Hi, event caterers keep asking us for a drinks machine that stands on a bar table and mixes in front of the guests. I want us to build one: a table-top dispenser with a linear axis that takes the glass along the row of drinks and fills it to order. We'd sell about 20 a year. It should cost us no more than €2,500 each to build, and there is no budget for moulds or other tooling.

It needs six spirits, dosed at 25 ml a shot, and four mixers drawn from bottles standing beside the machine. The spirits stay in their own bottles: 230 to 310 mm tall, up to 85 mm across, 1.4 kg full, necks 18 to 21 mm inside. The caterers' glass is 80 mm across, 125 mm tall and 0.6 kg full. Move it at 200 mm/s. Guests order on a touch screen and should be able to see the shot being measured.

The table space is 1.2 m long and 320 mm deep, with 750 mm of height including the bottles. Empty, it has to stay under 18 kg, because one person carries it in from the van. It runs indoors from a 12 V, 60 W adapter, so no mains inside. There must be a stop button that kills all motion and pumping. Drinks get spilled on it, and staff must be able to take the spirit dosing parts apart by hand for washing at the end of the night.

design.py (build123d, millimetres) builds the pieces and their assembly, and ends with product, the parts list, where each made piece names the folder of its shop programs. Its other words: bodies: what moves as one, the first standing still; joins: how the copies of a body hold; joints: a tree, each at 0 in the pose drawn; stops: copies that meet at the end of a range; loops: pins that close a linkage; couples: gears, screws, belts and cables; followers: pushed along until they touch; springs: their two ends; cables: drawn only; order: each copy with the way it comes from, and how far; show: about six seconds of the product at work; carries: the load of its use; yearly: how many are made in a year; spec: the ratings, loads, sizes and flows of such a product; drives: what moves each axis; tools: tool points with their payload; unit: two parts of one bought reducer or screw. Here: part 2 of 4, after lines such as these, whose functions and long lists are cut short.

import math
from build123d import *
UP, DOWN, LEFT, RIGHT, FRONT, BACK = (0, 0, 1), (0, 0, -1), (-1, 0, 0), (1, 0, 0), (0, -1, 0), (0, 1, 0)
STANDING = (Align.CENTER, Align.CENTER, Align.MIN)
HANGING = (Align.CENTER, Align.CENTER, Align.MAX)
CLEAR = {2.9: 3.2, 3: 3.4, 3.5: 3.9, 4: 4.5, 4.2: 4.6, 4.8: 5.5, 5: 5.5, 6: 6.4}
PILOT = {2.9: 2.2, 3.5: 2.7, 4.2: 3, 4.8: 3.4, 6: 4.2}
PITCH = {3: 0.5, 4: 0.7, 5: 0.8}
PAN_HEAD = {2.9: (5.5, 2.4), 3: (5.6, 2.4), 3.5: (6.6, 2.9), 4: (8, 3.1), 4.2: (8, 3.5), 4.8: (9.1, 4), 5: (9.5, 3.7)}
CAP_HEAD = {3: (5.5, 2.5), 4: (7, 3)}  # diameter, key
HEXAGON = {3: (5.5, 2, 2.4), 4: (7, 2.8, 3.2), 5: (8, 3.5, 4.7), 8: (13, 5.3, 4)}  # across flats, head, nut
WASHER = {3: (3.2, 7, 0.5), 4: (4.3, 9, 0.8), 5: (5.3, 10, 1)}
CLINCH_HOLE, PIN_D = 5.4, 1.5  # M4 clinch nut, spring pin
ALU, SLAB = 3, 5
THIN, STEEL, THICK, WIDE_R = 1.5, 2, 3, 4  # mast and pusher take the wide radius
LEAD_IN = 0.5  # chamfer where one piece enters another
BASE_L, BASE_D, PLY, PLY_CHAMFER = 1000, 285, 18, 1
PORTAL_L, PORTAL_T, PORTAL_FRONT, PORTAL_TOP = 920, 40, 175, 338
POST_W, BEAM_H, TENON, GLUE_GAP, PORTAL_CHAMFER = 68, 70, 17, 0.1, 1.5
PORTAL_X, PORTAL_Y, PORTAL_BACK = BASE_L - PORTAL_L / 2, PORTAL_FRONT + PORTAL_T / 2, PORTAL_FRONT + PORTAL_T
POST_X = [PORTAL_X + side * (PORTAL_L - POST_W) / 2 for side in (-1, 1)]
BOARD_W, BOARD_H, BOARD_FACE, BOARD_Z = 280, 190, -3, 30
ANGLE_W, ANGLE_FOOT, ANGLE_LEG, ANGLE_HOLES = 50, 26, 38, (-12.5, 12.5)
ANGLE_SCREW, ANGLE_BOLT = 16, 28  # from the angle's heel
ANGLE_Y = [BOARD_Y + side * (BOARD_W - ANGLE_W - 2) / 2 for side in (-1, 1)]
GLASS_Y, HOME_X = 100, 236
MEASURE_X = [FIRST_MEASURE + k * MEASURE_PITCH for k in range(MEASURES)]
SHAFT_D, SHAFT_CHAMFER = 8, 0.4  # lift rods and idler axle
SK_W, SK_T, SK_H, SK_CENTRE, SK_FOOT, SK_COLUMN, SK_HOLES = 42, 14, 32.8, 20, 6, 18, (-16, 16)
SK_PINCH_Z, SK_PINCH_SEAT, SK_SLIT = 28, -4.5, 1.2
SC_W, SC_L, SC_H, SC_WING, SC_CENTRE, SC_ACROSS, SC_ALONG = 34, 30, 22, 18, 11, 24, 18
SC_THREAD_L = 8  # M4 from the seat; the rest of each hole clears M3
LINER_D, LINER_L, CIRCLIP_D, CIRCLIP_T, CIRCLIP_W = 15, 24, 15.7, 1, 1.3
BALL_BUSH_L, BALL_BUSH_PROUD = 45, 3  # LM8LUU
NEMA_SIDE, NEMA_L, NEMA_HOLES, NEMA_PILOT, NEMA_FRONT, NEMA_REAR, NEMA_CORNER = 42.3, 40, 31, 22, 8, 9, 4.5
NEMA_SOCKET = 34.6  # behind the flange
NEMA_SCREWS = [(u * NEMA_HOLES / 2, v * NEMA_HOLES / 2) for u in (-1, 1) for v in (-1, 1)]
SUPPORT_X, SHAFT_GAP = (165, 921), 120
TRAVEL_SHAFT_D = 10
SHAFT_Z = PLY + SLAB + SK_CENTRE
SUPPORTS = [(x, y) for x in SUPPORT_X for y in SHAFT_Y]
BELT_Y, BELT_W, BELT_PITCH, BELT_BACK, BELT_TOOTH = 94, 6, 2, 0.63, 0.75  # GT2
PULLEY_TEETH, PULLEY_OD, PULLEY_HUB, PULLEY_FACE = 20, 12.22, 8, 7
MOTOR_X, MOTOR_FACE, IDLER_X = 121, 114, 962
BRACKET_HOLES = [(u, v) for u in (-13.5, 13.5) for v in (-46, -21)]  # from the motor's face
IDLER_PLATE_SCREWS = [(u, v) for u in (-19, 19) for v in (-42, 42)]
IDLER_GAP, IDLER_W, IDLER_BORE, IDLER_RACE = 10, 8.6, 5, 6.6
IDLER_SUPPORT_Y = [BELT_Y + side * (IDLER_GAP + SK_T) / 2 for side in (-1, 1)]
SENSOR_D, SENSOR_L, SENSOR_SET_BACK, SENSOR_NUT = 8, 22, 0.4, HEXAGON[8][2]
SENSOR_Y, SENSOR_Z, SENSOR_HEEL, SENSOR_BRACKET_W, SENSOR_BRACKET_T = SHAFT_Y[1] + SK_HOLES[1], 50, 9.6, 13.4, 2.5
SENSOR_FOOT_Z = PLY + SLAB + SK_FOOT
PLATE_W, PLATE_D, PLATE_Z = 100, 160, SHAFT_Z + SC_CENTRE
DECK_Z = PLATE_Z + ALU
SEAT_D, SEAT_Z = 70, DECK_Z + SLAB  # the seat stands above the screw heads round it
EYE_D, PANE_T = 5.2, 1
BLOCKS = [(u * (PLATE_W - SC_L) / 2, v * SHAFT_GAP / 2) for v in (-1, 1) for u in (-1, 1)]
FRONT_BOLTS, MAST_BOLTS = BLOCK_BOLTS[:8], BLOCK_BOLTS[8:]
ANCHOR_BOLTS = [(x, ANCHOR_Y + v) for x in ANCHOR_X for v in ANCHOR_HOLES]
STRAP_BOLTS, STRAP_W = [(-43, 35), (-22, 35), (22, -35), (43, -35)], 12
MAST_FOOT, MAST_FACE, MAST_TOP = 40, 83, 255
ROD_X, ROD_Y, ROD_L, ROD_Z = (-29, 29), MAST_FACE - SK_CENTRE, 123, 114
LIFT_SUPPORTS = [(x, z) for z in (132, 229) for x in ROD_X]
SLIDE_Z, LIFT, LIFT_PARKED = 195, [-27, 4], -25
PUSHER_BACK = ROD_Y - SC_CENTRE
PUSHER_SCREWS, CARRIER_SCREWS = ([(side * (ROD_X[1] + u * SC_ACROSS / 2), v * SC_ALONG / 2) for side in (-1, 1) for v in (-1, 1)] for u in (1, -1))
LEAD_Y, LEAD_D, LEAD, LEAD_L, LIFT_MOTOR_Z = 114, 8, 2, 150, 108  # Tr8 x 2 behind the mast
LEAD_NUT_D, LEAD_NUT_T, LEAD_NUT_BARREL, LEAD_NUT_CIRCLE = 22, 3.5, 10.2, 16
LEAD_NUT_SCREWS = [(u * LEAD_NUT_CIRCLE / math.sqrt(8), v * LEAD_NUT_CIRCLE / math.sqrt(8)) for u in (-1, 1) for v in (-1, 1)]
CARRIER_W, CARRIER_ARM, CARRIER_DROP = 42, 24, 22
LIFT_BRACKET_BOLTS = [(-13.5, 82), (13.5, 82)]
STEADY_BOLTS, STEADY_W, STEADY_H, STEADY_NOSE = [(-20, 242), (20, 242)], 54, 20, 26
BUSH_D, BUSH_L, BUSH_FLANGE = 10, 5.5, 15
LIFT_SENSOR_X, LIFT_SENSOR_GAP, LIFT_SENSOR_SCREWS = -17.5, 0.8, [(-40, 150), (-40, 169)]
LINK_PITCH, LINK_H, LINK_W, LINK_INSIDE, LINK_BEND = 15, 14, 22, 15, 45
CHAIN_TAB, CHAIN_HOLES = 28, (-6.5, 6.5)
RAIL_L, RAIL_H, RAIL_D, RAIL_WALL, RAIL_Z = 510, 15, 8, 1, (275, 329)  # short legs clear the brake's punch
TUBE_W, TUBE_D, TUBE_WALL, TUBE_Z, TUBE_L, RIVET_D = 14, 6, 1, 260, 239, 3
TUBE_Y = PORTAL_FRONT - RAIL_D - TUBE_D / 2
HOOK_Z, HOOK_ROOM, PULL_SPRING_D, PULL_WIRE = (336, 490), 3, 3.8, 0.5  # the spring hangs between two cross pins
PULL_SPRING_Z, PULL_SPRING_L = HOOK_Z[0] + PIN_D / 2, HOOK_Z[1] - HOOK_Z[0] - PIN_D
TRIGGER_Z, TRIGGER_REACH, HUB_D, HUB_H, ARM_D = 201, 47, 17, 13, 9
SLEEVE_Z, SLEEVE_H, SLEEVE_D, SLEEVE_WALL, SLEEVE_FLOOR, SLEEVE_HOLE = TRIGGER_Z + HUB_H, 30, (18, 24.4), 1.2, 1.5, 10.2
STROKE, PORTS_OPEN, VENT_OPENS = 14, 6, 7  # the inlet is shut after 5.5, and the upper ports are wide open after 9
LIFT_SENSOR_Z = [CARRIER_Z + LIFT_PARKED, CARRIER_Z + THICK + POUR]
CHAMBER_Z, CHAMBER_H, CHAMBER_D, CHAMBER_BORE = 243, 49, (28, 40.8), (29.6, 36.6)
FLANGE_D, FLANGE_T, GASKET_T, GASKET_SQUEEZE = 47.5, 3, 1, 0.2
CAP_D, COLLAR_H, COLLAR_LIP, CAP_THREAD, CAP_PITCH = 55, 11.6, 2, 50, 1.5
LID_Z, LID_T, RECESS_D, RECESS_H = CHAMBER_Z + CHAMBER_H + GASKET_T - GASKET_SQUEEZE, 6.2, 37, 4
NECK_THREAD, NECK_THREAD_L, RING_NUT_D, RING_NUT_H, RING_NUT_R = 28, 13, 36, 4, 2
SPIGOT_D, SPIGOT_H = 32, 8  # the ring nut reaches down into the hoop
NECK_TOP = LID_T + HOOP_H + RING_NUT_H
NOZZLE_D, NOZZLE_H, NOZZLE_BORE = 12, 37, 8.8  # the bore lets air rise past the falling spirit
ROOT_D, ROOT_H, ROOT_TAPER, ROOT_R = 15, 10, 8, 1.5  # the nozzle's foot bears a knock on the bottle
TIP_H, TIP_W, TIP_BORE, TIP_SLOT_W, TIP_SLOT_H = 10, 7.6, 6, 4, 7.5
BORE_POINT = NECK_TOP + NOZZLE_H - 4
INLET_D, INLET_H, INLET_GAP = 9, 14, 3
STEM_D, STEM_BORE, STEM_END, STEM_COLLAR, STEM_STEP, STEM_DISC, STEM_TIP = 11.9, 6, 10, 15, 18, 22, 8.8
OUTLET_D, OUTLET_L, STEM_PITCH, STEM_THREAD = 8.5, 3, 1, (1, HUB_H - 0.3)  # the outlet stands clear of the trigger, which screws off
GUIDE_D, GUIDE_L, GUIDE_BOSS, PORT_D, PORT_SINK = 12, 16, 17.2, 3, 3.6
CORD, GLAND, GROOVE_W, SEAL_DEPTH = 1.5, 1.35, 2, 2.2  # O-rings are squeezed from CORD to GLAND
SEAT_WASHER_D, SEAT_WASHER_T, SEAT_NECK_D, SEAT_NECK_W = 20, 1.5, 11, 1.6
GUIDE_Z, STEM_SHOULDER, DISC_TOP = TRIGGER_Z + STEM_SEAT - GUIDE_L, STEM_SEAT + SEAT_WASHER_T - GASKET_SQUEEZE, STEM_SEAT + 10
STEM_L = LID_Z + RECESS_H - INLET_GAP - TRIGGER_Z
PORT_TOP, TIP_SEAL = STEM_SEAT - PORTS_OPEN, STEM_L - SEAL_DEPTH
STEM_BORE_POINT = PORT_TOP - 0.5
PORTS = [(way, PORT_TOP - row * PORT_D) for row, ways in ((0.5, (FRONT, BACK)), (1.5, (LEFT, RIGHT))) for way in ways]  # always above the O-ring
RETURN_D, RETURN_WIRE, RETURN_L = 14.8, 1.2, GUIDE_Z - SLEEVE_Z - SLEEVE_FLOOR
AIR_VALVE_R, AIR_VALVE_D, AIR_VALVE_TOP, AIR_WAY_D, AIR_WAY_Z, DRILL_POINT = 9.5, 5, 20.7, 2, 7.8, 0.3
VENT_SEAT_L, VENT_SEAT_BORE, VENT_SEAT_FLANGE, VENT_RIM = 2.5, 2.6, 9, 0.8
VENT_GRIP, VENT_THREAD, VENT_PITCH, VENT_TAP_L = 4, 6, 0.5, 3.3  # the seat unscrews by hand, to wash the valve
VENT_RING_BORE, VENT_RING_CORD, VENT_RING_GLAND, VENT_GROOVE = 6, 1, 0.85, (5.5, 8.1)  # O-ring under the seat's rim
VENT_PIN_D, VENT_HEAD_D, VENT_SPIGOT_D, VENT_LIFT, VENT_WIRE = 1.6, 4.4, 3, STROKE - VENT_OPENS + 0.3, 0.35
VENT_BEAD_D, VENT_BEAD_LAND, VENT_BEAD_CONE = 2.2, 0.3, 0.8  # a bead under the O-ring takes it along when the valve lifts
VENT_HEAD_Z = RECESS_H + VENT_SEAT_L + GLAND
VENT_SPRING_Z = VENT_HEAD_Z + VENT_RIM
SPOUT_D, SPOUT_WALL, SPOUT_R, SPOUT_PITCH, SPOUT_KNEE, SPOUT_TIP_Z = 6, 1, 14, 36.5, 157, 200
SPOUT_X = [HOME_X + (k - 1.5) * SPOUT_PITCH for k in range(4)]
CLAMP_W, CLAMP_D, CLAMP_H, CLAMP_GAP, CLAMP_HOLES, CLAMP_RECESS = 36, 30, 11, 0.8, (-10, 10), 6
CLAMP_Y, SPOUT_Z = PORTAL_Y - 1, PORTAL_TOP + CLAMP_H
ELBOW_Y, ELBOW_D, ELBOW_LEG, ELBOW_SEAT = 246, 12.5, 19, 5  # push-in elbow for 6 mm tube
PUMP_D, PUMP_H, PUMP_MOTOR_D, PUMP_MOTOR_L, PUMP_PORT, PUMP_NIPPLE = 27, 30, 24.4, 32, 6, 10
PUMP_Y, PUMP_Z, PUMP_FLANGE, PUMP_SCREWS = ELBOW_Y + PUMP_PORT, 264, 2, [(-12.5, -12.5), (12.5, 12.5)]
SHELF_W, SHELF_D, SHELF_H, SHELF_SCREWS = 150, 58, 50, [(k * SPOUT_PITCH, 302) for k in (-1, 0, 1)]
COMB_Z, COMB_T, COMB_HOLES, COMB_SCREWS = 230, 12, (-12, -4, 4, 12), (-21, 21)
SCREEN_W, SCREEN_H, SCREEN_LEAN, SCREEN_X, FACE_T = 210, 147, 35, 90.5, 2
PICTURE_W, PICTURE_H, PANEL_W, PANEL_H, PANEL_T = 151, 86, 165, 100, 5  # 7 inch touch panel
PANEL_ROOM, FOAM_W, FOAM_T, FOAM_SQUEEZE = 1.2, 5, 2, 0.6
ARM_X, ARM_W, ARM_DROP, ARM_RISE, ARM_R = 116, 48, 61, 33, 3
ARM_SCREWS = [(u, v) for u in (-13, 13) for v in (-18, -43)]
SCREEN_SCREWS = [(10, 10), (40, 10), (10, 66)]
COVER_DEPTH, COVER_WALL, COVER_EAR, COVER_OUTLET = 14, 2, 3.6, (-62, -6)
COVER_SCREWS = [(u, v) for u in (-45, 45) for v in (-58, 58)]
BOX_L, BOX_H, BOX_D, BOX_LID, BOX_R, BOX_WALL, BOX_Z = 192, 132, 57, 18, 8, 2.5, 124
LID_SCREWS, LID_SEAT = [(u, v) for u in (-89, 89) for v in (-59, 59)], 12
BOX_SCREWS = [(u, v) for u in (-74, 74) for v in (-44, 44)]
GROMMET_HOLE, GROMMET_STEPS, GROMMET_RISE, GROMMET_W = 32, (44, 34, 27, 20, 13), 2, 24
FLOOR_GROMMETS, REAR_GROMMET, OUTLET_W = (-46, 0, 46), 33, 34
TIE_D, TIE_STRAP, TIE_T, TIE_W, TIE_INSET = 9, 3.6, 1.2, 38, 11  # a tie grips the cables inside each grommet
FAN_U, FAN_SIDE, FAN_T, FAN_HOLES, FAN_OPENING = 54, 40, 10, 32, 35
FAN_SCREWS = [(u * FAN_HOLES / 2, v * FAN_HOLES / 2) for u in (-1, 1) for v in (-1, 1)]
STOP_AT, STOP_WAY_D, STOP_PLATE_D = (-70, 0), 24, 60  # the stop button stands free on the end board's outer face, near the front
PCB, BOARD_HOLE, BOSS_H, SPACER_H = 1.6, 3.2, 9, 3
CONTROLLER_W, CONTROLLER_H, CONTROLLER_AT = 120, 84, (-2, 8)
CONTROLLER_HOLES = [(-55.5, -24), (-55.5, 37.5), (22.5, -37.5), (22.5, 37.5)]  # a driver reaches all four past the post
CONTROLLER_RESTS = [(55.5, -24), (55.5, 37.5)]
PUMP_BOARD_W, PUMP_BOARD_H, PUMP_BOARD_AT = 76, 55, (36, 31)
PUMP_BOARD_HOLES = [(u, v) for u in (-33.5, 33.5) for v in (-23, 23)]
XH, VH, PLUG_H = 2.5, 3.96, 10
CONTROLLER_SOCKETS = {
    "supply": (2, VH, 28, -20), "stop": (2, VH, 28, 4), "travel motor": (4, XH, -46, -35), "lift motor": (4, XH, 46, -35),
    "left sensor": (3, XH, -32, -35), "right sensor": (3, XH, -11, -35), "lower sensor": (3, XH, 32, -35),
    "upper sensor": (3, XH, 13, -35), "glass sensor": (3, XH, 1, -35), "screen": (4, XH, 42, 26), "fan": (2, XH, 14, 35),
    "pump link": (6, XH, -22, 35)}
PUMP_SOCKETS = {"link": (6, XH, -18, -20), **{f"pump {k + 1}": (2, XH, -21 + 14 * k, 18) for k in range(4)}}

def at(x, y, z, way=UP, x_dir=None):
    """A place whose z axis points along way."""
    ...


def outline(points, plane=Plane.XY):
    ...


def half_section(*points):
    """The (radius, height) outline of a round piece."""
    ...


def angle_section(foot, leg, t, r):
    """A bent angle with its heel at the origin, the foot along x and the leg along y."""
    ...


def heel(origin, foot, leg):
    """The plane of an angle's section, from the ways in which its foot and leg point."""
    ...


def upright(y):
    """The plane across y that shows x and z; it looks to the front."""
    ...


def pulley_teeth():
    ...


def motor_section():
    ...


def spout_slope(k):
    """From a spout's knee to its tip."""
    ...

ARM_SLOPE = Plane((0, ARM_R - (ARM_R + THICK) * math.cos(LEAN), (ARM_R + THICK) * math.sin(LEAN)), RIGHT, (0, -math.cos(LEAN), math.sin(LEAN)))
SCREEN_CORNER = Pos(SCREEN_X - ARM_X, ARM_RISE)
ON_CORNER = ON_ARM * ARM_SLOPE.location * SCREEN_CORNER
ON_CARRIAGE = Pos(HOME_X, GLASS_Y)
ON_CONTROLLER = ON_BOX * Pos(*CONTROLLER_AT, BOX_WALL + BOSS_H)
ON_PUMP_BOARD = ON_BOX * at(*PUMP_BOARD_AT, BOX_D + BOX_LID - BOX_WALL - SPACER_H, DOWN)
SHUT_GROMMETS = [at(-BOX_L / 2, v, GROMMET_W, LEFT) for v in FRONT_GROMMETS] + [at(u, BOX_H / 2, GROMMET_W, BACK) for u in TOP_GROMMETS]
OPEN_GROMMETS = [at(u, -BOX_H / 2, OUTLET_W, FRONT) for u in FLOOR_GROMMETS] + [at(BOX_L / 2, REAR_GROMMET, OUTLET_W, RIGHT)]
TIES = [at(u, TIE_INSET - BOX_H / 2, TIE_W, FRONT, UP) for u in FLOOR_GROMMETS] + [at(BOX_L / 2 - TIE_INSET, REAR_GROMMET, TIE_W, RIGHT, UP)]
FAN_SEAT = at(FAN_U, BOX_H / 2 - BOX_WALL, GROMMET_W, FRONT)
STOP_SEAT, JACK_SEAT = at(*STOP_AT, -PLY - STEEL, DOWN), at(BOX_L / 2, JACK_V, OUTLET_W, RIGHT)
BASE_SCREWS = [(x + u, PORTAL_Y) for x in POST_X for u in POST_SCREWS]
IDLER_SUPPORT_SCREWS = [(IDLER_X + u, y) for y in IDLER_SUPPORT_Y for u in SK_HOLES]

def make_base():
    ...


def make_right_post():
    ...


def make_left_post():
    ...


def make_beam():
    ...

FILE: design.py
def lid_outside():
    return [(CAP_THREAD / 2 - 0.8, 0), (CAP_THREAD / 2, 0.8), (CAP_THREAD / 2, LID_T), (NECK_THREAD / 2, LID_T), (NECK_THREAD / 2, NECK_TOP - 0.8),
            (NECK_THREAD / 2 - 0.8, NECK_TOP), (ROOT_D / 2, NECK_TOP), (ROOT_D / 2, NECK_TOP + ROOT_H),
            (NOZZLE_D / 2, NECK_TOP + ROOT_H + ROOT_TAPER), (NOZZLE_D / 2, NECK_TOP + NOZZLE_H)]


def lid_inside():
    return [(RECESS_D / 2, 0), (RECESS_D / 2, RECESS_H), (INLET_D / 2 + 0.4, RECESS_H), (INLET_D / 2, RECESS_H + 0.8), (INLET_D / 2, RECESS_H + INLET_H)]


def make_measure_lid():
    top = NECK_TOP + NOZZLE_H
    with BuildPart() as lid:
        bore = [(0, BORE_POINT), (NOZZLE_BORE / 2, BORE_POINT - DRILL_POINT * NOZZLE_BORE), (NOZZLE_BORE / 2, RECESS_H + INLET_H)]
        revolve(half_section(*lid_outside(), (0, top), *bore, *lid_inside()[::-1]))
        fillet(lid.edges().filter_by(GeomType.CIRCLE).filter_by_position(Axis.Z, NECK_TOP - 0.1, NECK_TOP + 0.1).sort_by(SortBy.RADIUS)[0], ROOT_R)
        Hole(TIP_BORE / 2)
        with BuildSketch(Plane.YZ):  # spirit enters by these slots while air leaves by the tip
            with Locations((0, top - TIP_H + TIP_SLOT_H / 2)):
                SlotOverall(TIP_SLOT_H, TIP_SLOT_W, rotation=90)
        extrude(amount=NOZZLE_D, both=True, mode=Mode.SUBTRACT)
        for side in (-1, 1):  # the nozzle ends in a wedge
            wedge = [(side * NOZZLE_D / 2, top - TIP_H), (side * NOZZLE_D, top), (side * TIP_W / 2, top)]
            extrude(outline(wedge, Plane.YZ), NOZZLE_D, both=True, mode=Mode.SUBTRACT)
        with Locations((-AIR_VALVE_R, 0, AIR_VALVE_TOP)):  # room for the air valve
            Cylinder(AIR_VALVE_D / 2, AIR_VALVE_TOP, align=HANGING, mode=Mode.SUBTRACT)
            Cone(AIR_VALVE_D / 2, 0, DRILL_POINT * AIR_VALVE_D, align=STANDING, mode=Mode.SUBTRACT)
        with Locations((-AIR_VALVE_R, 0)):  # thread for the vent seat
            Cylinder(VENT_THREAD / 2, RECESS_H + VENT_TAP_L, align=STANDING, mode=Mode.SUBTRACT)
        with Locations(at(-AIR_VALVE_R, 0, AIR_WAY_Z, LEFT)):
            Cylinder(AIR_WAY_D / 2, NECK_THREAD / 2, align=STANDING, mode=Mode.SUBTRACT)
    return lid.part


def air_valve_profile():
    """From the pin's foot, over the bead and the head that hold the O-ring between them, to the spigot in the spring."""
    foot = TRIGGER_Z + DISC_TOP + VENT_OPENS - LID_Z - VENT_HEAD_Z
    top = AIR_VALVE_TOP + DRILL_POINT * (AIR_VALVE_D - VENT_SPIGOT_D) - VENT_LIFT - VENT_HEAD_Z
    land = -GLAND - VENT_BEAD_LAND
    bead = [(VENT_PIN_D / 2, land - VENT_BEAD_CONE), (VENT_BEAD_D / 2, land), (VENT_BEAD_D / 2, -GLAND), (VENT_PIN_D / 2, -GLAND)]
    return [(VENT_PIN_D / 2 - 0.3, foot), (VENT_PIN_D / 2, foot + 0.5), *bead, (VENT_PIN_D / 2, 0), (VENT_HEAD_D / 2, 0),
            (VENT_HEAD_D / 2, VENT_RIM), (VENT_SPIGOT_D / 2, VENT_RIM), (VENT_SPIGOT_D / 2, top)]


def make_air_valve():
    with BuildPart() as valve:
        profile = air_valve_profile()
        revolve(half_section((0, profile[0][1]), *profile, (0, profile[-1][1])))
    return valve.part


def vent_seat_profile():
    """From the grip, over the O-ring's groove, to the thread."""
    r, low, high = VENT_THREAD / 2, VENT_GROOVE[0] / 2, VENT_GROOVE[1] / 2
    return [(VENT_SEAT_FLANGE / 2, -VENT_GRIP), (VENT_SEAT_FLANGE / 2, 0), (high, 0), (high, -VENT_RING_GLAND), (low, -VENT_RING_GLAND), (low, 0),
            (r, 0), (r, VENT_SEAT_L - 0.3), (r - 0.3, VENT_SEAT_L)]


def make_vent_seat():
    with BuildPart() as seat:
        revolve(half_section((0, -VENT_GRIP), *vent_seat_profile(), (0, VENT_SEAT_L)))
        Hole(VENT_SEAT_BORE / 2)
        with PolarLocations(VENT_SEAT_FLANGE / 2, 16):  # serrated for the fingers
            Hole(0.3)
    return seat.part


def make_vent_spring():
    return make_tube(VENT_HEAD_D, VENT_HEAD_D - 2 * VENT_WIRE, AIR_VALVE_TOP - VENT_SPRING_Z)


def make_seat_washer():  # the return spring presses it onto the chamber's floor, which shuts the outlet
    return make_tube(SEAT_WASHER_D, SEAT_NECK_D - 0.2, SEAT_WASHER_T)


def make_lid_gasket():
    with BuildPart() as gasket:
        Cylinder(FLANGE_D / 2, GASKET_T, align=STANDING)
        Hole(CHAMBER_BORE[1] / 2 + 0.7)
    return gasket.part


def make_ring_nut():
    with BuildPart() as nut:
        Cylinder(RING_NUT_D / 2, RING_NUT_H, align=STANDING)
        fillet(nut.edges().group_by(Axis.Z)[-1], RING_NUT_R)
        Cylinder(SPIGOT_D / 2, SPIGOT_H, align=HANGING)
        chamfer(nut.edges().group_by(Axis.Z)[0], LEAD_IN)
        Hole(NECK_THREAD / 2)
    return nut.part


def stem_profile():
    shoulder, step, disc = HUB_H + SLEEVE_FLOOR, DISC_TOP - 3.5, DISC_TOP - 2
    return [(OUTLET_D / 2 - LEAD_IN, -OUTLET_L), (OUTLET_D / 2, 1 - OUTLET_L), (OUTLET_D / 2, 0), (STEM_END / 2, STEM_THREAD[0]),
            (STEM_END / 2, shoulder), (STEM_D / 2 - 0.3, shoulder), (STEM_D / 2, shoulder + 1), (STEM_D / 2, STEM_SHOULDER),
            (STEM_COLLAR / 2, STEM_SHOULDER), (STEM_COLLAR / 2, step), (STEM_STEP / 2, step), (STEM_STEP / 2, disc), (STEM_DISC / 2, disc),
            (STEM_DISC / 2, DISC_TOP), (STEM_TIP / 2, DISC_TOP), (STEM_TIP / 2, STEM_L - 0.5), (STEM_TIP / 2 - 0.5, STEM_L)]


def port_mouths():
    return [at(way[0] * STEM_D / 2, way[1] * STEM_D / 2, z, way) for way, z in PORTS]


def make_stem():
    with BuildPart() as stem:
        bore = [(0, STEM_BORE_POINT), (STEM_BORE / 2, STEM_BORE_POINT - DRILL_POINT * STEM_BORE), (STEM_BORE / 2, -OUTLET_L)]
        revolve(half_section(*stem_profile(), (0, STEM_L), *bore))
        with BuildSketch(Plane.XY.offset(TIP_SEAL)):  # groove for the O-ring that shuts the inlet
            Circle(STEM_TIP)
            Circle(INLET_D / 2 - GLAND, mode=Mode.SUBTRACT)
        extrude(amount=GROOVE_W / 2, both=True, mode=Mode.SUBTRACT)
        with BuildSketch(Plane.XY.offset(STEM_SHOULDER)):  # neck for the seat washer
            Circle(STEM_D)
            Circle(SEAT_NECK_D / 2, mode=Mode.SUBTRACT)
        extrude(amount=-SEAT_NECK_W, mode=Mode.SUBTRACT)
        with Locations(port_mouths()):  # the ports pass the O-ring only when the stem is put in
            CounterSinkHole(PORT_D / 2, PORT_SINK / 2, STEM_D / 2, 90)
    return stem.part


def make_sleeve():
    low, high = SLEEVE_D[0] / 2, SLEEVE_D[1] / 2
    with BuildPart() as sleeve:
        revolve(half_section((0, 0), (low, 0), (high, SLEEVE_H), (high - SLEEVE_WALL, SLEEVE_H), (low - SLEEVE_WALL, SLEEVE_FLOOR), (0, SLEEVE_FLOOR)))
        Hole(SLEEVE_HOLE / 2)
    return sleeve.part


def make_trigger():
    with BuildPart() as arm:
        with BuildSketch(Plane.XY.offset(ARM_D / 2 - 0.5)):
            Polygon((0, 0), (TRIGGER_REACH, 0), (TRIGGER_REACH, 3.2), (TRIGGER_REACH - 4, 3.2), (TRIGGER_REACH - 4.5, ARM_D / 2),
                    (13, ARM_D / 2), (12, 3.4), (0, 3.4), align=None)
        revolve(axis=Axis((0, 0, ARM_D / 2 - 0.5), RIGHT))
        Box(3 * TRIGGER_REACH, ARM_D, 1, align=HANGING, mode=Mode.SUBTRACT)
        with Locations([at(r, 0, 0, FRONT) for r in range(16, 42, 4)]):  # serrated underside
            Hole(0.7)
    with BuildPart() as trigger:
        Cylinder(HUB_D / 2, HUB_H, align=STANDING, rotation=(0, 0, 60))
        chamfer(trigger.edges().filter_by(GeomType.CIRCLE), 0.4)
        with PolarLocations(0, 3):
            add(arm.part)
        Hole((STEM_END - STEM_PITCH) / 2)  # sintered at the core size and tapped M10 x 1
    return trigger.part


def make_tube(outside, bore, length):
    with BuildPart() as tube:
        Cylinder(outside / 2, length, align=STANDING)
        Hole(bore / 2)
    return tube.part


def make_return_spring():
    return make_tube(RETURN_D, RETURN_D - 2 * RETURN_WIRE, RETURN_L)


def make_slide_spring():  # its hooks round the two cross pins are not drawn
    return make_tube(PULL_SPRING_D, PULL_SPRING_D - 2 * PULL_WIRE, PULL_SPRING_L)


# Mixer feed

def spout_legs(k):
    """A spout's level leg, its bend in degrees, and its sloping leg; both legs are measured to the knee."""
    return ELBOW_Y - ELBOW_SEAT - SPOUT_KNEE, spout_slope(k).get_angle(Vector(FRONT)), spout_slope(k).length


def make_spout(k):
    level, bend, sloping = spout_legs(k)
    with BuildPart() as spout:
        with BuildLine(Plane.YZ):
            FilletPolyline((level, 0), (0, 0), (-sloping * math.cos(math.radians(bend)), -sloping * math.sin(math.radians(bend))), radius=SPOUT_R)
        with BuildSketch(upright(level)):
            Circle(SPOUT_D / 2)
            Circle(SPOUT_D / 2 - SPOUT_WALL, mode=Mode.SUBTRACT)
        sweep()
    return spout.part


def make_outer_spout():
    return make_spout(0)


def make_inner_spout():
    return make_spout(1)


def make_clamp_half():
    with BuildPart() as half:
        with BuildSketch():
            RectangleRounded(CLAMP_W, CLAMP_D, 6)
        extrude(amount=CLAMP_H - CLAMP_GAP / 2)
        chamfer(half.edges().group_by(Axis.Z)[0], 1)
        with Locations(at(0, 0, CLAMP_H, FRONT)):
            Hole(SPOUT_D / 2 - 0.02)  # the halves grip the spout before they meet
        with Locations([at(u, 0, 0, DOWN) for u in CLAMP_HOLES]):
            CounterBoreHole(CLEAR[4.2] / 2, 5.25, CLAMP_RECESS)
    return half.part


def shelf_taps():
    return [(x - HOME_X + u, PUMP_Y - PORTAL_BACK + v) for x in SPOUT_X for u, v in PUMP_SCREWS]


def make_pump_shelf():
    with BuildPart() as shelf:
        extrude(heel((0, 0, 0), BACK, UP) * angle_section(SHELF_D, SHELF_H, THICK, THICK), SHELF_W / 2, both=True)
        fillet(shelf.edges().filter_by(Axis.Y).group_by(Axis.Z)[-1] + shelf.edges().filter_by(Axis.Z).group_by(Axis.Y)[-1], 4)
        with Locations([(x - HOME_X, PUMP_Y - PORTAL_BACK) for x in SPOUT_X]):
            Hole(PUMP_MOTOR_D / 2 + 0.3)
        with Locations(shelf_taps()):
            Hole(3 / 2)
        with Locations([at(u, 0, z - PUMP_Z + THICK, FRONT) for u, z in SHELF_SCREWS]):
            Hole(CLEAR[4.2] / 2)
    return shelf.part


def make_hose_comb():  # guides the suction hoses behind the post
    with BuildPart() as comb:
        with BuildSketch():
            RectangleRounded(POST_W - 14, COMB_T, 3)
        extrude(amount=COMB_T)
        with Locations([at(u, 0, COMB_T / 2, FRONT) for u in COMB_HOLES]):
            Hole(SPOUT_D / 2 + 0.25)
        with Locations([(u, 0) for u in COMB_SCREWS]):
            Hole(CLEAR[4.2] / 2)
    return comb.part


# Screen

def make_screen_arm():
    half = ARM_W / 2
    with BuildPart() as arm:
        with BuildSketch(Plane.XZ) as foot:
            Polygon((-half, 0), (-half, 13 - ARM_DROP), (9 - half, -ARM_DROP), (half - 9, -ARM_DROP), (half, 13 - ARM_DROP), (half, 0), align=None)
            fillet(foot.vertices().sort_by(Axis.Y)[:4], 3)
            with Locations(ARM_SCREWS):
                Circle(CLEAR[4.2] / 2, mode=Mode.SUBTRACT)
        extrude(amount=THICK)
        revolve(arm.faces().sort_by(Axis.Z)[-1], Axis((0, ARM_R, 0), LEFT), SCREEN_LEAN)
        with BuildSketch(ARM_SLOPE) as head:
            Polygon((-half, 0), (half, 0), (half, ARM_RISE + 19), (17 - half, ARM_RISE + 19), (17 - half, ARM_RISE + 75), (-half, ARM_RISE + 75), align=None)
            fillet(head.vertices().sort_by(Axis.Y)[2:], 2)
            with Locations(SCREEN_CORNER), Locations(SCREEN_SCREWS):
                Circle(CLEAR[4] / 2, mode=Mode.SUBTRACT)
        extrude(amount=-THICK)
    return arm.part


def screen_carrier_taps():
    return {4: [(u - SCREEN_W / 2, v - SCREEN_H / 2) for u, v in SCREEN_SCREWS], 3: COVER_SCREWS}


def make_screen_carrier():
    with BuildPart() as carrier:
        with BuildSketch():
            RectangleRounded(SCREEN_W, SCREEN_H, 2)
            RectangleRounded(PANEL_W + 2 * PANEL_ROOM, PANEL_H + 2 * PANEL_ROOM, 1, mode=Mode.SUBTRACT)
        extrude(amount=PANEL_T)
        for d, places in screen_carrier_taps().items():
            with Locations(places):
                Hole(d / 2)
    return carrier.part


def make_screen_face():
    with BuildPart() as face:
        with BuildSketch():
            RectangleRounded(SCREEN_W, SCREEN_H, 2)
            Rectangle(PICTURE_W, PICTURE_H, mode=Mode.SUBTRACT)
        extrude(amount=FACE_T)
    return face.part


def make_panel_cushion():
    with BuildPart() as cushion:
        with BuildSketch():
            Rectangle(PANEL_W, PANEL_H)
            Rectangle(PANEL_W - 2 * FOAM_W, PANEL_H - 2 * FOAM_W, mode=Mode.SUBTRACT)
        extrude(amount=FOAM_T)
    return cushion.part


def make_screen_cover():  # its ledge presses cushion and panel against the face
    ledge = FOAM_T - FOAM_SQUEEZE
    with BuildPart() as cover:
        with BuildSketch():
            RectangleRounded(PANEL_W - 2 * (FOAM_W - COVER_WALL), PANEL_H - 2 * (FOAM_W - COVER_WALL), 3)
        extrude(amount=COVER_DEPTH)
        chamfer(cover.edges().group_by(Axis.Z)[-1], 1)
        with BuildSketch():
            RectangleRounded(PANEL_W + 7, PANEL_H + 7, 3)
        extrude(amount=ledge + COVER_WALL)
        with BuildSketch():
            with Locations([(u, 0) for u, v in COVER_SCREWS if v > 0]):
                SlotCenterToCenter(2 * COVER_SCREWS[1][1], 10, rotation=90)
        extrude(amount=COVER_EAR)
        Box(PANEL_W + 2 * PANEL_ROOM, PANEL_H + 2 * PANEL_ROOM, ledge, align=STANDING, mode=Mode.SUBTRACT)
        Box(PANEL_W - 2 * FOAM_W, PANEL_H - 2 * FOAM_W, COVER_DEPTH - COVER_WALL, align=STANDING, mode=Mode.SUBTRACT)
        with Locations((COVER_OUTLET[0], -COVER_OUTLET[1])):
            Hole(7)
        with Locations(COVER_SCREWS):
            Hole(CLEAR[3] / 2)
    return cover.part

# Electrical box

def make_box():
    with BuildPart() as box:
        with BuildSketch():
            RectangleRounded(BOX_L, BOX_H, BOX_R)
        extrude(amount=BOX_D)
        chamfer(box.edges().group_by(Axis.Z)[-1], 0.6)
        with BuildSketch(Plane.XY.offset(BOX_WALL)):
            RectangleRounded(BOX_L - 2 * BOX_WALL, BOX_H - 2 * BOX_WALL, BOX_R - BOX_WALL)
            with Locations(LID_SCREWS):  # corner posts
                RectangleRounded(10, 10, 3, mode=Mode.SUBTRACT)
        extrude(amount=BOX_D, mode=Mode.SUBTRACT)
        with BuildSketch(Plane.XY.offset(BOX_WALL)):  # bosses for the controller
            with Locations(CONTROLLER_AT), Locations(CONTROLLER_HOLES):
                Circle(3.6)
                Circle(PILOT[2.9] / 2, mode=Mode.SUBTRACT)
            with Locations(CONTROLLER_AT), Locations(CONTROLLER_RESTS):
                Circle(2.5)
        extrude(amount=BOSS_H)
        with Locations(TIES):  # posts with a tunnel for a cable tie
            with Locations((BOX_WALL - TIE_W, 0)):
                Box(TIE_W - BOX_WALL - TIE_D / 4, 6, 9, align=(Align.MIN, Align.CENTER, Align.CENTER))
                Box(12, 6, TIE_INSET - 1, align=(Align.MIN, Align.CENTER, Align.MIN))  # web to the wall
            with Locations((0, 0, -TIE_STRAP / 2 - 0.5)):
                add(make_tube(TIE_D + 2 * TIE_T + 2, TIE_D, TIE_STRAP + 1), mode=Mode.SUBTRACT)
        with Locations([(u, v, BOX_D) for u, v in LID_SCREWS]):
            Hole(PILOT[3.5] / 2, 16)
        with Locations(BOX_SCREWS):
            Hole(CLEAR[4.2] / 2)
        with Locations(STOP_AT):
            Hole(STOP_WAY_D / 2)
        for d, seats in ((GROMMET_HOLE, SHUT_GROMMETS + OPEN_GROMMETS), (FAN_OPENING, [FAN_SEAT]), (12.2, [JACK_SEAT]),
                         (CLEAR[3.5], [FAN_SEAT * Pos(u, v) for u, v in FAN_SCREWS])):
            with Locations(seats):
                Hole(d / 2, BOX_WALL + 1)
        with Locations([(u, -BOX_H / 2, OUTLET_W - 4) for u in (-80, -76, -72, 72, 76, 80)]):  # air inlets underneath
            Box(2, 3 * BOX_WALL, 36, mode=Mode.SUBTRACT)
    return box.part


def make_box_lid():
    with BuildPart() as lid:
        with BuildSketch():
            RectangleRounded(BOX_L, BOX_H, BOX_R)
        extrude(amount=BOX_LID)
        fillet(lid.edges().group_by(Axis.Z)[-1], 2)
        with BuildSketch():  # bead at the seam
            RectangleRounded(BOX_L + 1.6, BOX_H + 1.6, BOX_R + 0.8)
        extrude(amount=3)
        with BuildSketch():
            RectangleRounded(BOX_L - 2 * BOX_WALL, BOX_H - 2 * BOX_WALL, BOX_R - BOX_WALL)
            with Locations(LID_SCREWS):
                RectangleRounded(12, 12, 3, mode=Mode.SUBTRACT)
        extrude(amount=BOX_LID - BOX_WALL, mode=Mode.SUBTRACT)
        lip = [(0.5, 0), (0.5, 3), (-1.8, 3), (-1.8, -2.5), (-0.8, -2.5), (-0.3, -1.5), (-0.3, 0)]  # locates the lid
        for way, wall, length in ((RIGHT, BOX_L, BOX_H), (LEFT, BOX_L, BOX_H), (BACK, BOX_H, BOX_L), (FRONT, BOX_H, BOX_L)):
            extrude(outline(lip, heel(Vector(way) * (wall / 2 - BOX_WALL), way, UP)), length / 2 - 16, both=True)
        with Locations([(u, v, BOX_LID) for u, v in LID_SCREWS]):
            CounterBoreHole(CLEAR[3.5] / 2, 3.7, BOX_LID - LID_SEAT)
        with Locations(PUMP_BOARD_AT), Locations(PUMP_BOARD_HOLES):
            Hole(CLEAR[3] / 2)
    return lid.part


def make_board(width, height, holes):
    with BuildPart() as board:
        Box(width, height, PCB, align=STANDING)
        with Locations(holes):
            Hole(BOARD_HOLE / 2)
    return board.part


def make_controller_board():
    with BuildPart() as board:
        add(make_board(CONTROLLER_W, CONTROLLER_H, CONTROLLER_HOLES))
        with Locations([(u, v) for poles, pitch, u, v in CONTROLLER_SOCKETS.values() if pitch == VH]), GridLocations(VH, 0, 2, 1):
            Hole(1.7 / 2)  # for the power sockets' pins
    return board.part


def make_pump_board():
    return make_board(PUMP_BOARD_W, PUMP_BOARD_H, PUMP_BOARD_HOLES)


# Bought: fasteners

def make_pan_screw(d, length):
    across, high = PAN_HEAD[d]
    point, tip = (0.12 * d, 0.38 * d) if d in PITCH else (0.8 * d, 0.1 * d)
    with BuildPart() as screw:
        Cylinder(across / 2, high, align=STANDING)
        fillet(screw.edges().group_by(Axis.Z)[-1], high / 2)
        with BuildSketch(Plane.XY.offset(high)):
            Rectangle(d, d / 4)
            Rectangle(d / 4, d)
        extrude(amount=-high / 2, mode=Mode.SUBTRACT)
        revolve(half_section((0, 0), (0, -length), (tip, -length), (d / 2, point - length), (d / 2, 0)))
    return screw.part


def make_cap_screw(d, length):
    across, key = CAP_HEAD[d]
    with BuildPart() as screw:
        Cylinder(across / 2, d, align=STANDING)
        Cylinder(d / 2, length, align=HANGING)
        with BuildSketch(Plane.XY.offset(d)):
            RegularPolygon(key / 2, 6, major_radius=False)
        extrude(amount=-0.55 * d, mode=Mode.SUBTRACT)
    return screw.part


def make_hexagon(flats, high):
    with BuildPart() as hexagon:
        with BuildSketch():
            RegularPolygon(flats / 2, 6, major_radius=False)
        extrude(amount=high)
        Cone(flats / 2 - 0.1 + 1.7 * high, flats / 2 - 0.1, high, align=STANDING, mode=Mode.INTERSECT)
    return hexagon.part


def make_bolt(d, length):
    with BuildPart() as bolt:
        add(make_hexagon(*HEXAGON[d][:2]))
        Cylinder(d / 2, length, align=HANGING)
    return bolt.part


def make_nut(d, flats=None, high=None):
    with BuildPart() as nut:
        add(make_hexagon(flats or HEXAGON[d][0], high or HEXAGON[d][2]))
        Hole(d / 2)
    return nut.part


def make_lock_nut():  # M4
    with BuildPart() as nut:
        add(make_hexagon(HEXAGON[4][0], HEXAGON[4][2]))
        Cylinder(3.3, 5, align=STANDING)
        fillet(nut.edges().group_by(Axis.Z)[-1], 0.5)
        Hole(4 / 2)
    return nut.part


def make_clinch_nut():  # M4
    with BuildPart() as nut:
        Cylinder(7.9 / 2, 2, align=STANDING)
        Cylinder(CLINCH_HOLE / 2, 0.9, align=HANGING)
        Hole(4 / 2)
    return nut.part


def make_spring_pin(length):
    with BuildPart() as pin:
        Cylinder(PIN_D / 2, length)
        chamfer(pin.edges().filter_by(GeomType.CIRCLE), 0.15)
        Hole(PIN_D / 2 - 0.3)
        Box(PIN_D, 0.18, length, align=(Align.MIN, Align.CENTER, Align.CENTER), mode=Mode.SUBTRACT)
    return pin.part


def make_cable_tie():  # drawn round, though it is pulled tight over its cables
    with BuildPart() as tie:
        Cylinder(TIE_D / 2 + TIE_T, TIE_STRAP)
        with Locations((TIE_D / 2 + 0.2, 0)):
            Box(4.6, 6.4, 6.2, align=(Align.MIN, Align.CENTER, Align.CENTER))
        Hole(TIE_D / 2)
    return tie.part


def make_washer(d):
    bore, outside, thickness = WASHER[d]
    return make_tube(outside, bore, thickness)


def make_wood_screw(d, length):
    with BuildPart() as screw:
        revolve(half_section((0, 0), (0, -length), (0.25, -length), (d / 2, 1.2 * d - length), (d / 2, -d / 2), (d, 0)))
        Box(d, d / 5, d / 2, mode=Mode.SUBTRACT)
        Box(d / 5, d, d / 2, mode=Mode.SUBTRACT)
    return screw.part


def make_rivet():  # 3 x 12 as bought, which leaves 5 for the closing head; it is drawn as set, and named by its grip
    grip = TUBE_D + RAIL_WALL
    with BuildPart() as rivet:
        with Locations((0, 0, 0.9), (0, 0, -grip - 0.9)):
            Cylinder(2.6, 1.8)
        fillet(rivet.edges().group_by(Axis.Z)[0] + rivet.edges().group_by(Axis.Z)[-1], 1.7)
        Cylinder(RIVET_D / 2, grip, align=HANGING)
    return rivet.part


# Bought: guides and drives

def make_shaft_support(bore=SHAFT_D):
    with BuildPart() as support:
        Box(SK_T, SK_W, SK_FOOT, align=STANDING)
        Box(SK_T, SK_COLUMN, SK_H, align=STANDING)
        chamfer(support.edges().filter_by(Axis.X).group_by(Axis.Z)[-1], 0.6)
        with Locations((0, 0, SK_CENTRE)):
            Box(SK_T, SK_SLIT, SK_H, align=STANDING, mode=Mode.SUBTRACT)
        with Locations(at(0, 0, SK_CENTRE, RIGHT)):
            Hole(bore / 2)
        with Locations([(0, v) for v in SK_HOLES]):
            Hole(CLEAR[5] / 2)
        with Locations(at(0, SK_PINCH_SEAT, SK_PINCH_Z, FRONT)):
            Hole(4 / 2)
            Hole(CLEAR[4] / 2, -SK_PINCH_SEAT)
            Cylinder(3.7, SK_COLUMN, align=STANDING, mode=Mode.SUBTRACT)
    return support.part


def make_travel_support():
    return make_shaft_support(TRAVEL_SHAFT_D)


def make_bearing_block():
    with BuildPart() as block:
        Box(SC_L, SC_W, SC_WING, align=STANDING)
        extrude(outline([(-6.75, SC_WING), (6.75, SC_WING), (5.25, SC_H), (-5.25, SC_H)], Plane.YZ), SC_L / 2, both=True)
        with Locations(at(0, 0, SC_CENTRE, RIGHT)):
            Hole(LINER_D / 2)
            with Locations([(0, 0, side * (LINER_L + CIRCLIP_T) / 2) for side in (-1, 1)]):
                Cylinder(CIRCLIP_D / 2, CIRCLIP_T + 0.1, mode=Mode.SUBTRACT)
        with GridLocations(SC_ALONG, SC_ACROSS, 2, 2):
            Hole(CLEAR[3] / 2)
            Cylinder(4 / 2, SC_THREAD_L, align=STANDING, mode=Mode.SUBTRACT)
    return block.part


def make_ball_bush():  # longer than its block, in which retaining compound holds it
    """A trigger's 40 N tilts each bush with 2.3 N m, which would jam a sliding liner; its two ball cages bear 4.3."""
    with BuildPart() as bush:
        Cylinder(LINER_D / 2 - 0.01, BALL_BUSH_L, align=HANGING)
        chamfer(bush.edges().filter_by(GeomType.CIRCLE), 0.3)
        Hole(SHAFT_D / 2 + 0.02)
    return bush.part


def make_circlip():  # of flat wire, with no lugs to meet the shaft
    with BuildPart() as clip:
        with BuildSketch():
            Circle(CIRCLIP_D / 2)
            Circle(CIRCLIP_D / 2 - CIRCLIP_W, mode=Mode.SUBTRACT)
            Rectangle(3.6, CIRCLIP_D, align=(Align.CENTER, Align.MAX), mode=Mode.SUBTRACT)
        extrude(amount=CIRCLIP_T)
    return clip.part


def make_motor_caps(shaft):
    with BuildPart() as caps:
        extrude(motor_section(), -NEMA_FRONT)
        extrude(Plane.XY.offset(-NEMA_L) * motor_section(), NEMA_REAR)
        Cylinder(NEMA_PILOT / 2, 2, align=STANDING)
        Hole(shaft / 2 + 0.05, NEMA_L - 2)
        with Locations(NEMA_SCREWS):
            Hole(3 / 2, 4.5)
        with Locations((-NEMA_SIDE / 2, 0, -NEMA_SOCKET)):  # socket for the plug
            Box(12, 14, 5, mode=Mode.SUBTRACT)
    return caps.part


def make_motor_stator():
    with BuildPart() as stator:
        extrude(Plane.XY.offset(-NEMA_FRONT) * motor_section(), NEMA_FRONT + NEMA_REAR - NEMA_L)
        Hole(NEMA_PILOT / 2 + 0.2)
    return stator.part


def make_motor_rotor(shaft, length, flat=0):
    with BuildPart() as rotor:
        with Locations((0, 0, length)):
            Cylinder(shaft / 2, length + NEMA_L - 2.1, align=HANGING)
        chamfer(rotor.edges().group_by(Axis.Z)[-1], shaft / 12)
        with Locations((0, 0, -NEMA_FRONT - 0.1)):
            Cylinder(NEMA_PILOT / 2, NEMA_L - NEMA_FRONT - NEMA_REAR - 0.2, align=HANGING)
        if flat:
            with Locations((0, shaft - 0.5, length)):
                Box(shaft, shaft, flat, align=HANGING, mode=Mode.SUBTRACT)
    return rotor.part


def make_motor_plug():
    with BuildPart() as plug:
        Box(9, 14.06, 5.06, align=(Align.MAX, Align.CENTER, Align.CENTER))
    return plug.part


def make_lead_nut():
    with BuildPart() as nut:
        Cylinder(LEAD_NUT_D / 2, LEAD_NUT_T, align=HANGING)
        with Locations((0, 0, -5)):
            Cylinder(LEAD_NUT_BARREL / 2, 15, align=STANDING)
        Hole(LEAD_D / 2 + 0.05)
        with Locations(LEAD_NUT_SCREWS):
            Hole(3.5 / 2)
    return nut.part


def make_steady_bush():
    with BuildPart() as bush:
        Cylinder(BUSH_FLANGE / 2, 1, align=STANDING)
        Cylinder(BUSH_D / 2 + 0.02, BUSH_L - 1, align=HANGING)
        Hole(LEAD_D / 2 + 0.04)
    return bush.part


def make_pulley():
    with BuildPart() as pulley:
        Cylinder(8, PULLEY_HUB, align=STANDING)
        extrude(Plane.XY.offset(PULLEY_HUB) * pulley_teeth(), PULLEY_FACE)
        with Locations((0, 0, PULLEY_HUB + PULLEY_FACE)):
            Cylinder(8, 1, align=STANDING)
        Hole(5 / 2)
        with Locations(at(0, 0, 3.5, BACK), at(0, 0, 3.5, LEFT)):
            Cylinder(3 / 2, 9, align=STANDING, mode=Mode.SUBTRACT)
    return pulley.part


def make_set_screw():
    with BuildPart() as screw:
        Cylinder(3 / 2, 5, align=HANGING)
        chamfer(screw.edges().group_by(Axis.Z)[0], 0.35)
        with BuildSketch():
            RegularPolygon(0.75, 6, major_radius=False)
        extrude(amount=-1.6, mode=Mode.SUBTRACT)
    return screw.part


def make_idler():
    with BuildPart() as idler:
        extrude(pulley_teeth(), PULLEY_FACE / 2, both=True)
        with Locations([(0, 0, side * (PULLEY_FACE + IDLER_W) / 4) for side in (-1, 1)]):
            Cylinder(9, (IDLER_W - PULLEY_FACE) / 2)
        Hole(IDLER_RACE / 2 + 0.25)
    return idler.part


def make_belt():  # its two ends meet under the carriage; the teeth are drawn as one band
    span = IDLER_X - MOTOR_X
    with BuildPart() as belt:
        with BuildSketch():
            SlotCenterToCenter(span, PULLEY_OD + 2 * BELT_BACK)
            Rectangle(span, PULLEY_OD - 2 * BELT_TOOTH, mode=Mode.SUBTRACT)
            with GridLocations(span, 0, 2, 1):
                Circle(PULLEY_OD / 2, mode=Mode.SUBTRACT)
        extrude(amount=BELT_W / 2, both=True)
    return belt.part


def make_chain_link():
    r, outer, inner = LINK_H / 2, LINK_W / 2, LINK_INSIDE / 2
    split = (outer + inner) / 2
    web = [(0.2, -r), (LINK_PITCH - 0.2, -r), (LINK_PITCH - 0.2, 0), (LINK_PITCH - 3.2, r), (3.2, r), (0.2, 0)]
    with BuildPart() as link:
        for eye, face, thickness in ((0, outer, outer - split - 0.1), (LINK_PITCH, split - 0.1, split - inner - 0.1)):
            with BuildSketch(upright(face)):
                Polygon(*web, align=None)
                with Locations((eye, 0)):
                    Circle(r - 0.1)
                with Locations((LINK_PITCH - eye, 0)):
                    Circle(r + 0.1, mode=Mode.SUBTRACT)
            extrude(amount=thickness)
        with BuildSketch(upright(outer)):
            Polygon(*web, align=None)
            with Locations((0, 0), (LINK_PITCH, 0)):
                Circle(r + 0.1, mode=Mode.SUBTRACT)
        extrude(amount=outer - inner)
        with Locations(at(0, 0, 0, BACK)):
            Hole(2.1)
        with Locations(at(LINK_PITCH, inner, 0, BACK)):
            Cylinder(2, outer - inner - 0.2, align=STANDING)
        mirror(about=Plane.XZ)
        with Locations([(LINK_PITCH / 2, 0, side * (r - 0.75)) for side in (-1, 1)]):  # crossbars
            Box(7, LINK_INSIDE, 1.5)
    return link.part


def make_chain_end(tab, screws):  # the comb to which the cables are tied is not drawn
    """An end link with its mounting tab (middle x, middle z, length, thickness)."""
    x, z, length, thickness = tab
    with BuildPart() as end:
        add(make_chain_link())
        with Locations((x, 0, z)):
            Box(length, LINK_W, thickness)
        with Locations([(screws, v) for v in CHAIN_HOLES]):
            Hole(CLEAR[3] / 2)
    return end.part


def make_proximity_sensor():
    with BuildPart() as sensor:
        Cylinder(SENSOR_D / 2, SENSOR_L, align=HANGING)
        chamfer(sensor.edges().filter_by(GeomType.CIRCLE), 0.5)
    return sensor.part


def make_glass_sensor():
    with BuildPart() as sensor:
        Cylinder(2.5, SEAT_Z - PANE_T - PLATE_Z, align=STANDING)
        fillet(sensor.edges().group_by(Axis.Z)[-1], 0.5)
    return sensor.part


def make_sensor_pane():  # bonded in flush with the seat, so that drips are wiped off
    with BuildPart() as pane:
        Cylinder(2.5, PANE_T, align=HANGING)
    return pane.part


# Bought: seals and fluid parts

def make_o_ring(bore, cord=CORD):
    with BuildPart() as ring:
        Torus((bore + cord) / 2, cord / 2)
    return ring.part


def make_neck_plug():  # for bottle bores of 18 to 21
    ribs = [(r - 0.55 * k, z + 4 * k) for k in range(6) for r, z in ((9.9, 4), (11.5, 5), (11.5, 6), (9.9, 7))]
    wide, narrow = ROOT_D / 2 - 0.1, NOZZLE_D / 2 - 0.1
    with BuildPart() as plug:
        revolve(half_section((wide + ROOT_R, 0), (12.5, 0), (12.5, 1.5), (10.3, 2), *ribs,
                             (narrow, ribs[-1][1]), (narrow, ROOT_H + ROOT_TAPER), (wide, ROOT_H), (wide, ROOT_R)))
    return plug.part


def make_elbow():
    legs = [at(0, 0, 0, FRONT), at(0, 0, 0, DOWN)]
    with BuildPart() as elbow:
        Box(ELBOW_D + 0.4, ELBOW_D + 0.4, ELBOW_D + 0.4)
        fillet(elbow.edges(), 3)
        with Locations(legs):
            Cylinder(ELBOW_D / 2 - 1.5, ELBOW_LEG, align=STANDING)
            with Locations((0, 0, ELBOW_LEG - 3)):
                Cylinder(ELBOW_D / 2, 9, align=HANGING)
            with Locations((0, 0, ELBOW_LEG)):  # release rings
                Cylinder(ELBOW_D / 2 - 0.3, 1.5, align=HANGING)
        with Locations(legs):
            with Locations((0, 0, ELBOW_SEAT)):
                Cylinder(SPOUT_D / 2 - 0.04, ELBOW_LEG, align=STANDING, mode=Mode.SUBTRACT)
            Cylinder(SPOUT_D / 2 - SPOUT_WALL, ELBOW_LEG, align=STANDING, mode=Mode.SUBTRACT)
        Box(4.4, 4.4, 4.4, mode=Mode.SUBTRACT)
    return elbow.part


def make_pump():
    with BuildPart() as pump:
        with BuildSketch():
            RectangleRounded(32, 32, 3)
        extrude(amount=PUMP_FLANGE)
        Cylinder(PUMP_D / 2, PUMP_H, align=STANDING)
        Cylinder(PUMP_MOTOR_D / 2, PUMP_MOTOR_L, align=HANGING)
        with Locations([(0, side * PUMP_PORT, PUMP_H) for side in (-1, 1)]):
            Cylinder(2.1, PUMP_NIPPLE, align=STANDING)
            with Locations((0, 0, PUMP_NIPPLE)):  # barb
                Cone(2.4, 2, 4, align=HANGING)
            Hole(1.5, PUMP_NIPPLE)
        with Locations((0, 0, PUMP_H - PUMP_NIPPLE)):  # valve chamber
            Cylinder(9, 4, mode=Mode.SUBTRACT)
        with Locations(PUMP_SCREWS):
            Hole(CLEAR[3] / 2)
    return pump.part


# Bought: electrics

def make_touch_panel():
    with BuildPart() as panel:
        Box(PANEL_W, PANEL_H, PANEL_T, align=HANGING)
    return panel.part


def make_display_board():
    with BuildPart() as board:
        Box(PANEL_W - 20, PANEL_H - 30, PCB, align=HANGING)
        Box(20, 20, PCB + 2, align=HANGING)
        with Locations(COVER_OUTLET):
            Box(5.8, 12.4, PCB + 7, align=HANGING)
    return board.part


def make_grommet(opened=False):
    steps = GROMMET_STEPS[:3] if opened else GROMMET_STEPS
    outside = [(d / 2 - inset, (k + up) * GROMMET_RISE) for k, d in enumerate(steps) for inset, up in ((0, 0), (0.6, 1))]
    top, seat = outside[-1][1], GROMMET_HOLE / 2
    inside = [(11, top)] if opened else [(0, top), (0, top - 1.5), (4, top - 1.5)]
    with BuildPart() as grommet:
        revolve(half_section(*outside, *inside, (seat - 2, 1), (seat - 2, -BOX_WALL - 2), (seat - 0.5, -BOX_WALL - 2),
                             (seat + 0.8, -BOX_WALL), (seat, -BOX_WALL), (seat, 0)))
    return grommet.part


def make_fan_frame():
    with BuildPart() as frame:
        with BuildSketch():
            RectangleRounded(FAN_SIDE, FAN_SIDE, 3.4)
            Circle(18.7, mode=Mode.SUBTRACT)
            with Locations(FAN_SCREWS):
                Circle(PILOT[3.5] / 2, mode=Mode.SUBTRACT)
        extrude(amount=FAN_T)
        Cylinder(10.5, 2, align=STANDING)
        with PolarLocations(14.5, 3, 60):
            Box(10, 3, 2, align=STANDING)
    return frame.part


def make_fan_rotor():
    with BuildPart() as rotor:
        with Locations((0, 0, 5.75)):
            Cylinder(10.5, 7.5)
            with PolarLocations(13.5, 7):
                Box(8, 8, 0.8, rotation=(40, 0, 0))
    return rotor.part


def make_stop_body():
    with BuildPart() as body:
        Cylinder(10, 5, align=STANDING)
        Cylinder(16 / 2, 9.5, align=HANGING)
        Box(11, 11, 28, align=HANGING)  # contact block
        with Locations((-3, 0, -28), (3, 0, -28)):
            Box(2.8, 0.5, 6, align=HANGING)
    return body.part


def make_stop_head():
    with BuildPart() as head:
        with Locations((0, 0, 13)):
            Cylinder(15, 14, align=STANDING)
            fillet(head.edges().group_by(Axis.Z)[-1], 7)
            Cylinder(6.5, 8, align=HANGING)
    return head.part


def make_supply_jack():
    with BuildPart() as jack:
        Cylinder(6.9, 2, align=STANDING)
        Cylinder(12 / 2, 14, align=HANGING)
        Hole(6.3 / 2, 8)
        with Locations((0, 0, -8)):
            Cylinder(2.45 / 2, 9, align=STANDING)
        with Locations((0, 0, -14), (0, -4, -14)):
            Box(2.2, 0.4, 4.5, align=HANGING)
    return jack.part


def make_socket(poles, pitch):
    """A keyed board socket with its plug in."""
    long = (poles - 1) * pitch + (4.9 if pitch == XH else 3.9)
    with BuildPart() as socket:
        Box(long, 5.8 if pitch == XH else 8.5, 7, align=STANDING)
        Box(long - 1.6, 4.1, PLUG_H, align=STANDING)
        with Locations((0, -2.5, 0)):
            Box(1, 1.4, PLUG_H - 1, align=STANDING)  # key
    return socket.part


def make_module(length, width, rows, top):
    """A plug-in module on its two socket strips, with its chip or heat sink on top."""
    with BuildPart() as module:
        with GridLocations(0, rows, 1, 2):
            Box(length - 0.4, 2.5, 11, align=STANDING)
        with Locations((0, 0, 11)):
            Box(length, width, PCB, align=STANDING)
            Box(9, 9, PCB + 1.2, align=STANDING)
            if top:
                with GridLocations(2, 0, 5, 1):
                    Box(1, 9, PCB + top, align=STANDING)
    return module.part


# Places of the copies

STATIONS = [Pos(x, GLASS_Y) for x in MEASURE_X]
ON_TUBES = [Pos(x, TUBE_Y) for x in MEASURE_X]
ON_TRAVEL_MOTOR = at(MOTOR_X, MOTOR_FACE, SHAFT_Z, FRONT)
ON_PULLEY = at(MOTOR_X, BELT_Y + PULLEY_HUB + PULLEY_FACE / 2, SHAFT_Z, FRONT)
ON_IDLER = at(IDLER_X, BELT_Y, SHAFT_Z, BACK)
ON_LEAD = ON_CARRIAGE * Pos(0, LEAD_Y)
ON_LIFT_MOTOR = ON_LEAD * Pos(0, 0, LIFT_MOTOR_Z)
ON_SUPPORTS = ([Pos(x, y, PLY + SLAB) for x, y in SUPPORTS] + [at(IDLER_X, y, PLY + SLAB, UP, BACK) for y in IDLER_SUPPORT_Y]
               + [ON_CARRIAGE * at(x, MAST_FACE, z, FRONT, DOWN) for x, z in LIFT_SUPPORTS])
ON_BLOCKS = [ON_CARRIAGE * at(x, y, PLATE_Z, DOWN) for x, y in BLOCKS] + [ON_CARRIAGE * at(x, PUSHER_BACK, SLIDE_Z, BACK, UP) for x in ROD_X]
ON_SENSOR_BRACKETS = [at(x, SENSOR_Y, SENSOR_FOOT_Z, UP, way) for x, way in zip(SUPPORT_X, (RIGHT, LEFT))]
ON_SENSORS = ([place * at(SENSOR_HEEL, 0, SENSOR_Z - SENSOR_FOOT_Z, RIGHT, UP) for place in ON_SENSOR_BRACKETS]
              + [ON_LEAD * at(LIFT_SENSOR_X, 0, z, RIGHT) for z in LIFT_SENSOR_Z])  # on each bracket's front
SENSOR_FACES = [place * Pos(0, 0, reach) for place, reach in
                zip(ON_SENSORS, [SENSOR_NUT - SENSOR_SET_BACK] * 2 + [-LIFT_SENSOR_X - CARRIER_ARM / 2 - LIFT_SENSOR_GAP] * 2)]
ON_SPOUTS = [Pos(SPOUT_X[k], SPOUT_KNEE, SPOUT_Z) * Rot(0, math.degrees(math.atan(spout_slope(k).X / spout_slope(k).Z)), 0) for k in range(4)]
ON_SOCKETS = {name: (poles, pitch, board * Pos(u, v, PCB)) for board, sockets in ((ON_CONTROLLER, CONTROLLER_SOCKETS), (ON_PUMP_BOARD, PUMP_SOCKETS))
              for name, (poles, pitch, u, v) in sockets.items()}
ON_CARRIER_SCREWS = [ON_CARRIAGE * at(x, PUSHER_BACK - THICK, SLIDE_Z + z, FRONT) for x, z in CARRIER_SCREWS]
ON_IDLER_SCREWS = [Pos(IDLER_X + u, GLASS_Y + v, PLY + SLAB) for u, v in IDLER_PLATE_SCREWS]
ANGLE_BOLTS = [(y + v, PLY + ANGLE_BOLT) for y in ANGLE_Y for v in ANGLE_HOLES]
# Bolts and screws that lie on a washer: the washer's place
BOLTED = {
    "Block": [ON_CARRIAGE * Pos(x, y, DECK_Z) for x, y in FRONT_BOLTS],
    "Mast": [ON_CARRIAGE * Pos(x, y, DECK_Z + THICK) for x, y in MAST_BOLTS],
    "Strap": [ON_CARRIAGE * Pos(x, y, DECK_Z) for x, y in STRAP_BOLTS],
    "Bracket": [Pos(MOTOR_X + u, MOTOR_FACE + v, PLY + THICK + STEEL) for u, v in BRACKET_HOLES],
    "Lift bracket": [ON_CARRIAGE * at(x, MAST_FACE, z, FRONT) for x, z in LIFT_BRACKET_BOLTS],
    "Anchor": [ON_CARRIAGE * Pos(x, y, DECK_Z) for x, y in ANCHOR_BOLTS],
    "Steady": [ON_CARRIAGE * at(x, MAST_FACE, z, FRONT) for x, z in STEADY_BOLTS],
    "Idler": [Pos(x, y, PLY + SLAB + SK_FOOT) for x, y in IDLER_SUPPORT_SCREWS],
    "Screen": [ON_CORNER * at(u, v, -THICK, DOWN) for u, v in SCREEN_SCREWS],
    "Board": [at(BOARD_FACE - PLY, y, z, LEFT) for y, z in ANGLE_BOLTS]}


def placed(piece, places):
    return [place * piece for place in places]


def at_stations(piece, z, y=0):
    return [station * Pos(0, y, z) * piece for station in STATIONS]


def bolts(name, d, length, make=make_bolt):
    return placed(make(d, length), [place * Pos(0, 0, WASHER[d][2]) for place in BOLTED[name]])


def sockets(poles, pitch):
    return placed(make_socket(poles, pitch), [place for *kind, place in ON_SOCKETS.values() if kind == [poles, pitch]])


if __name__ == "__main__":
    assembly = Compound(children=[
        Pos(0, 0, 0) * make_base(),  # Base-1
        Pos(POST_X[0], PORTAL_Y, PLY) * make_left_post(),  # Left post-1
        Pos(POST_X[1], PORTAL_Y, PLY) * make_right_post(),  # Right post-1
        Pos(PORTAL_X, PORTAL_Y, PORTAL_TOP) * make_beam(),  # Beam-1
        *placed(make_wood_screw(6, 60), [at(x, y, 0.3, DOWN) for x, y in BASE_SCREWS]),  # Post screw
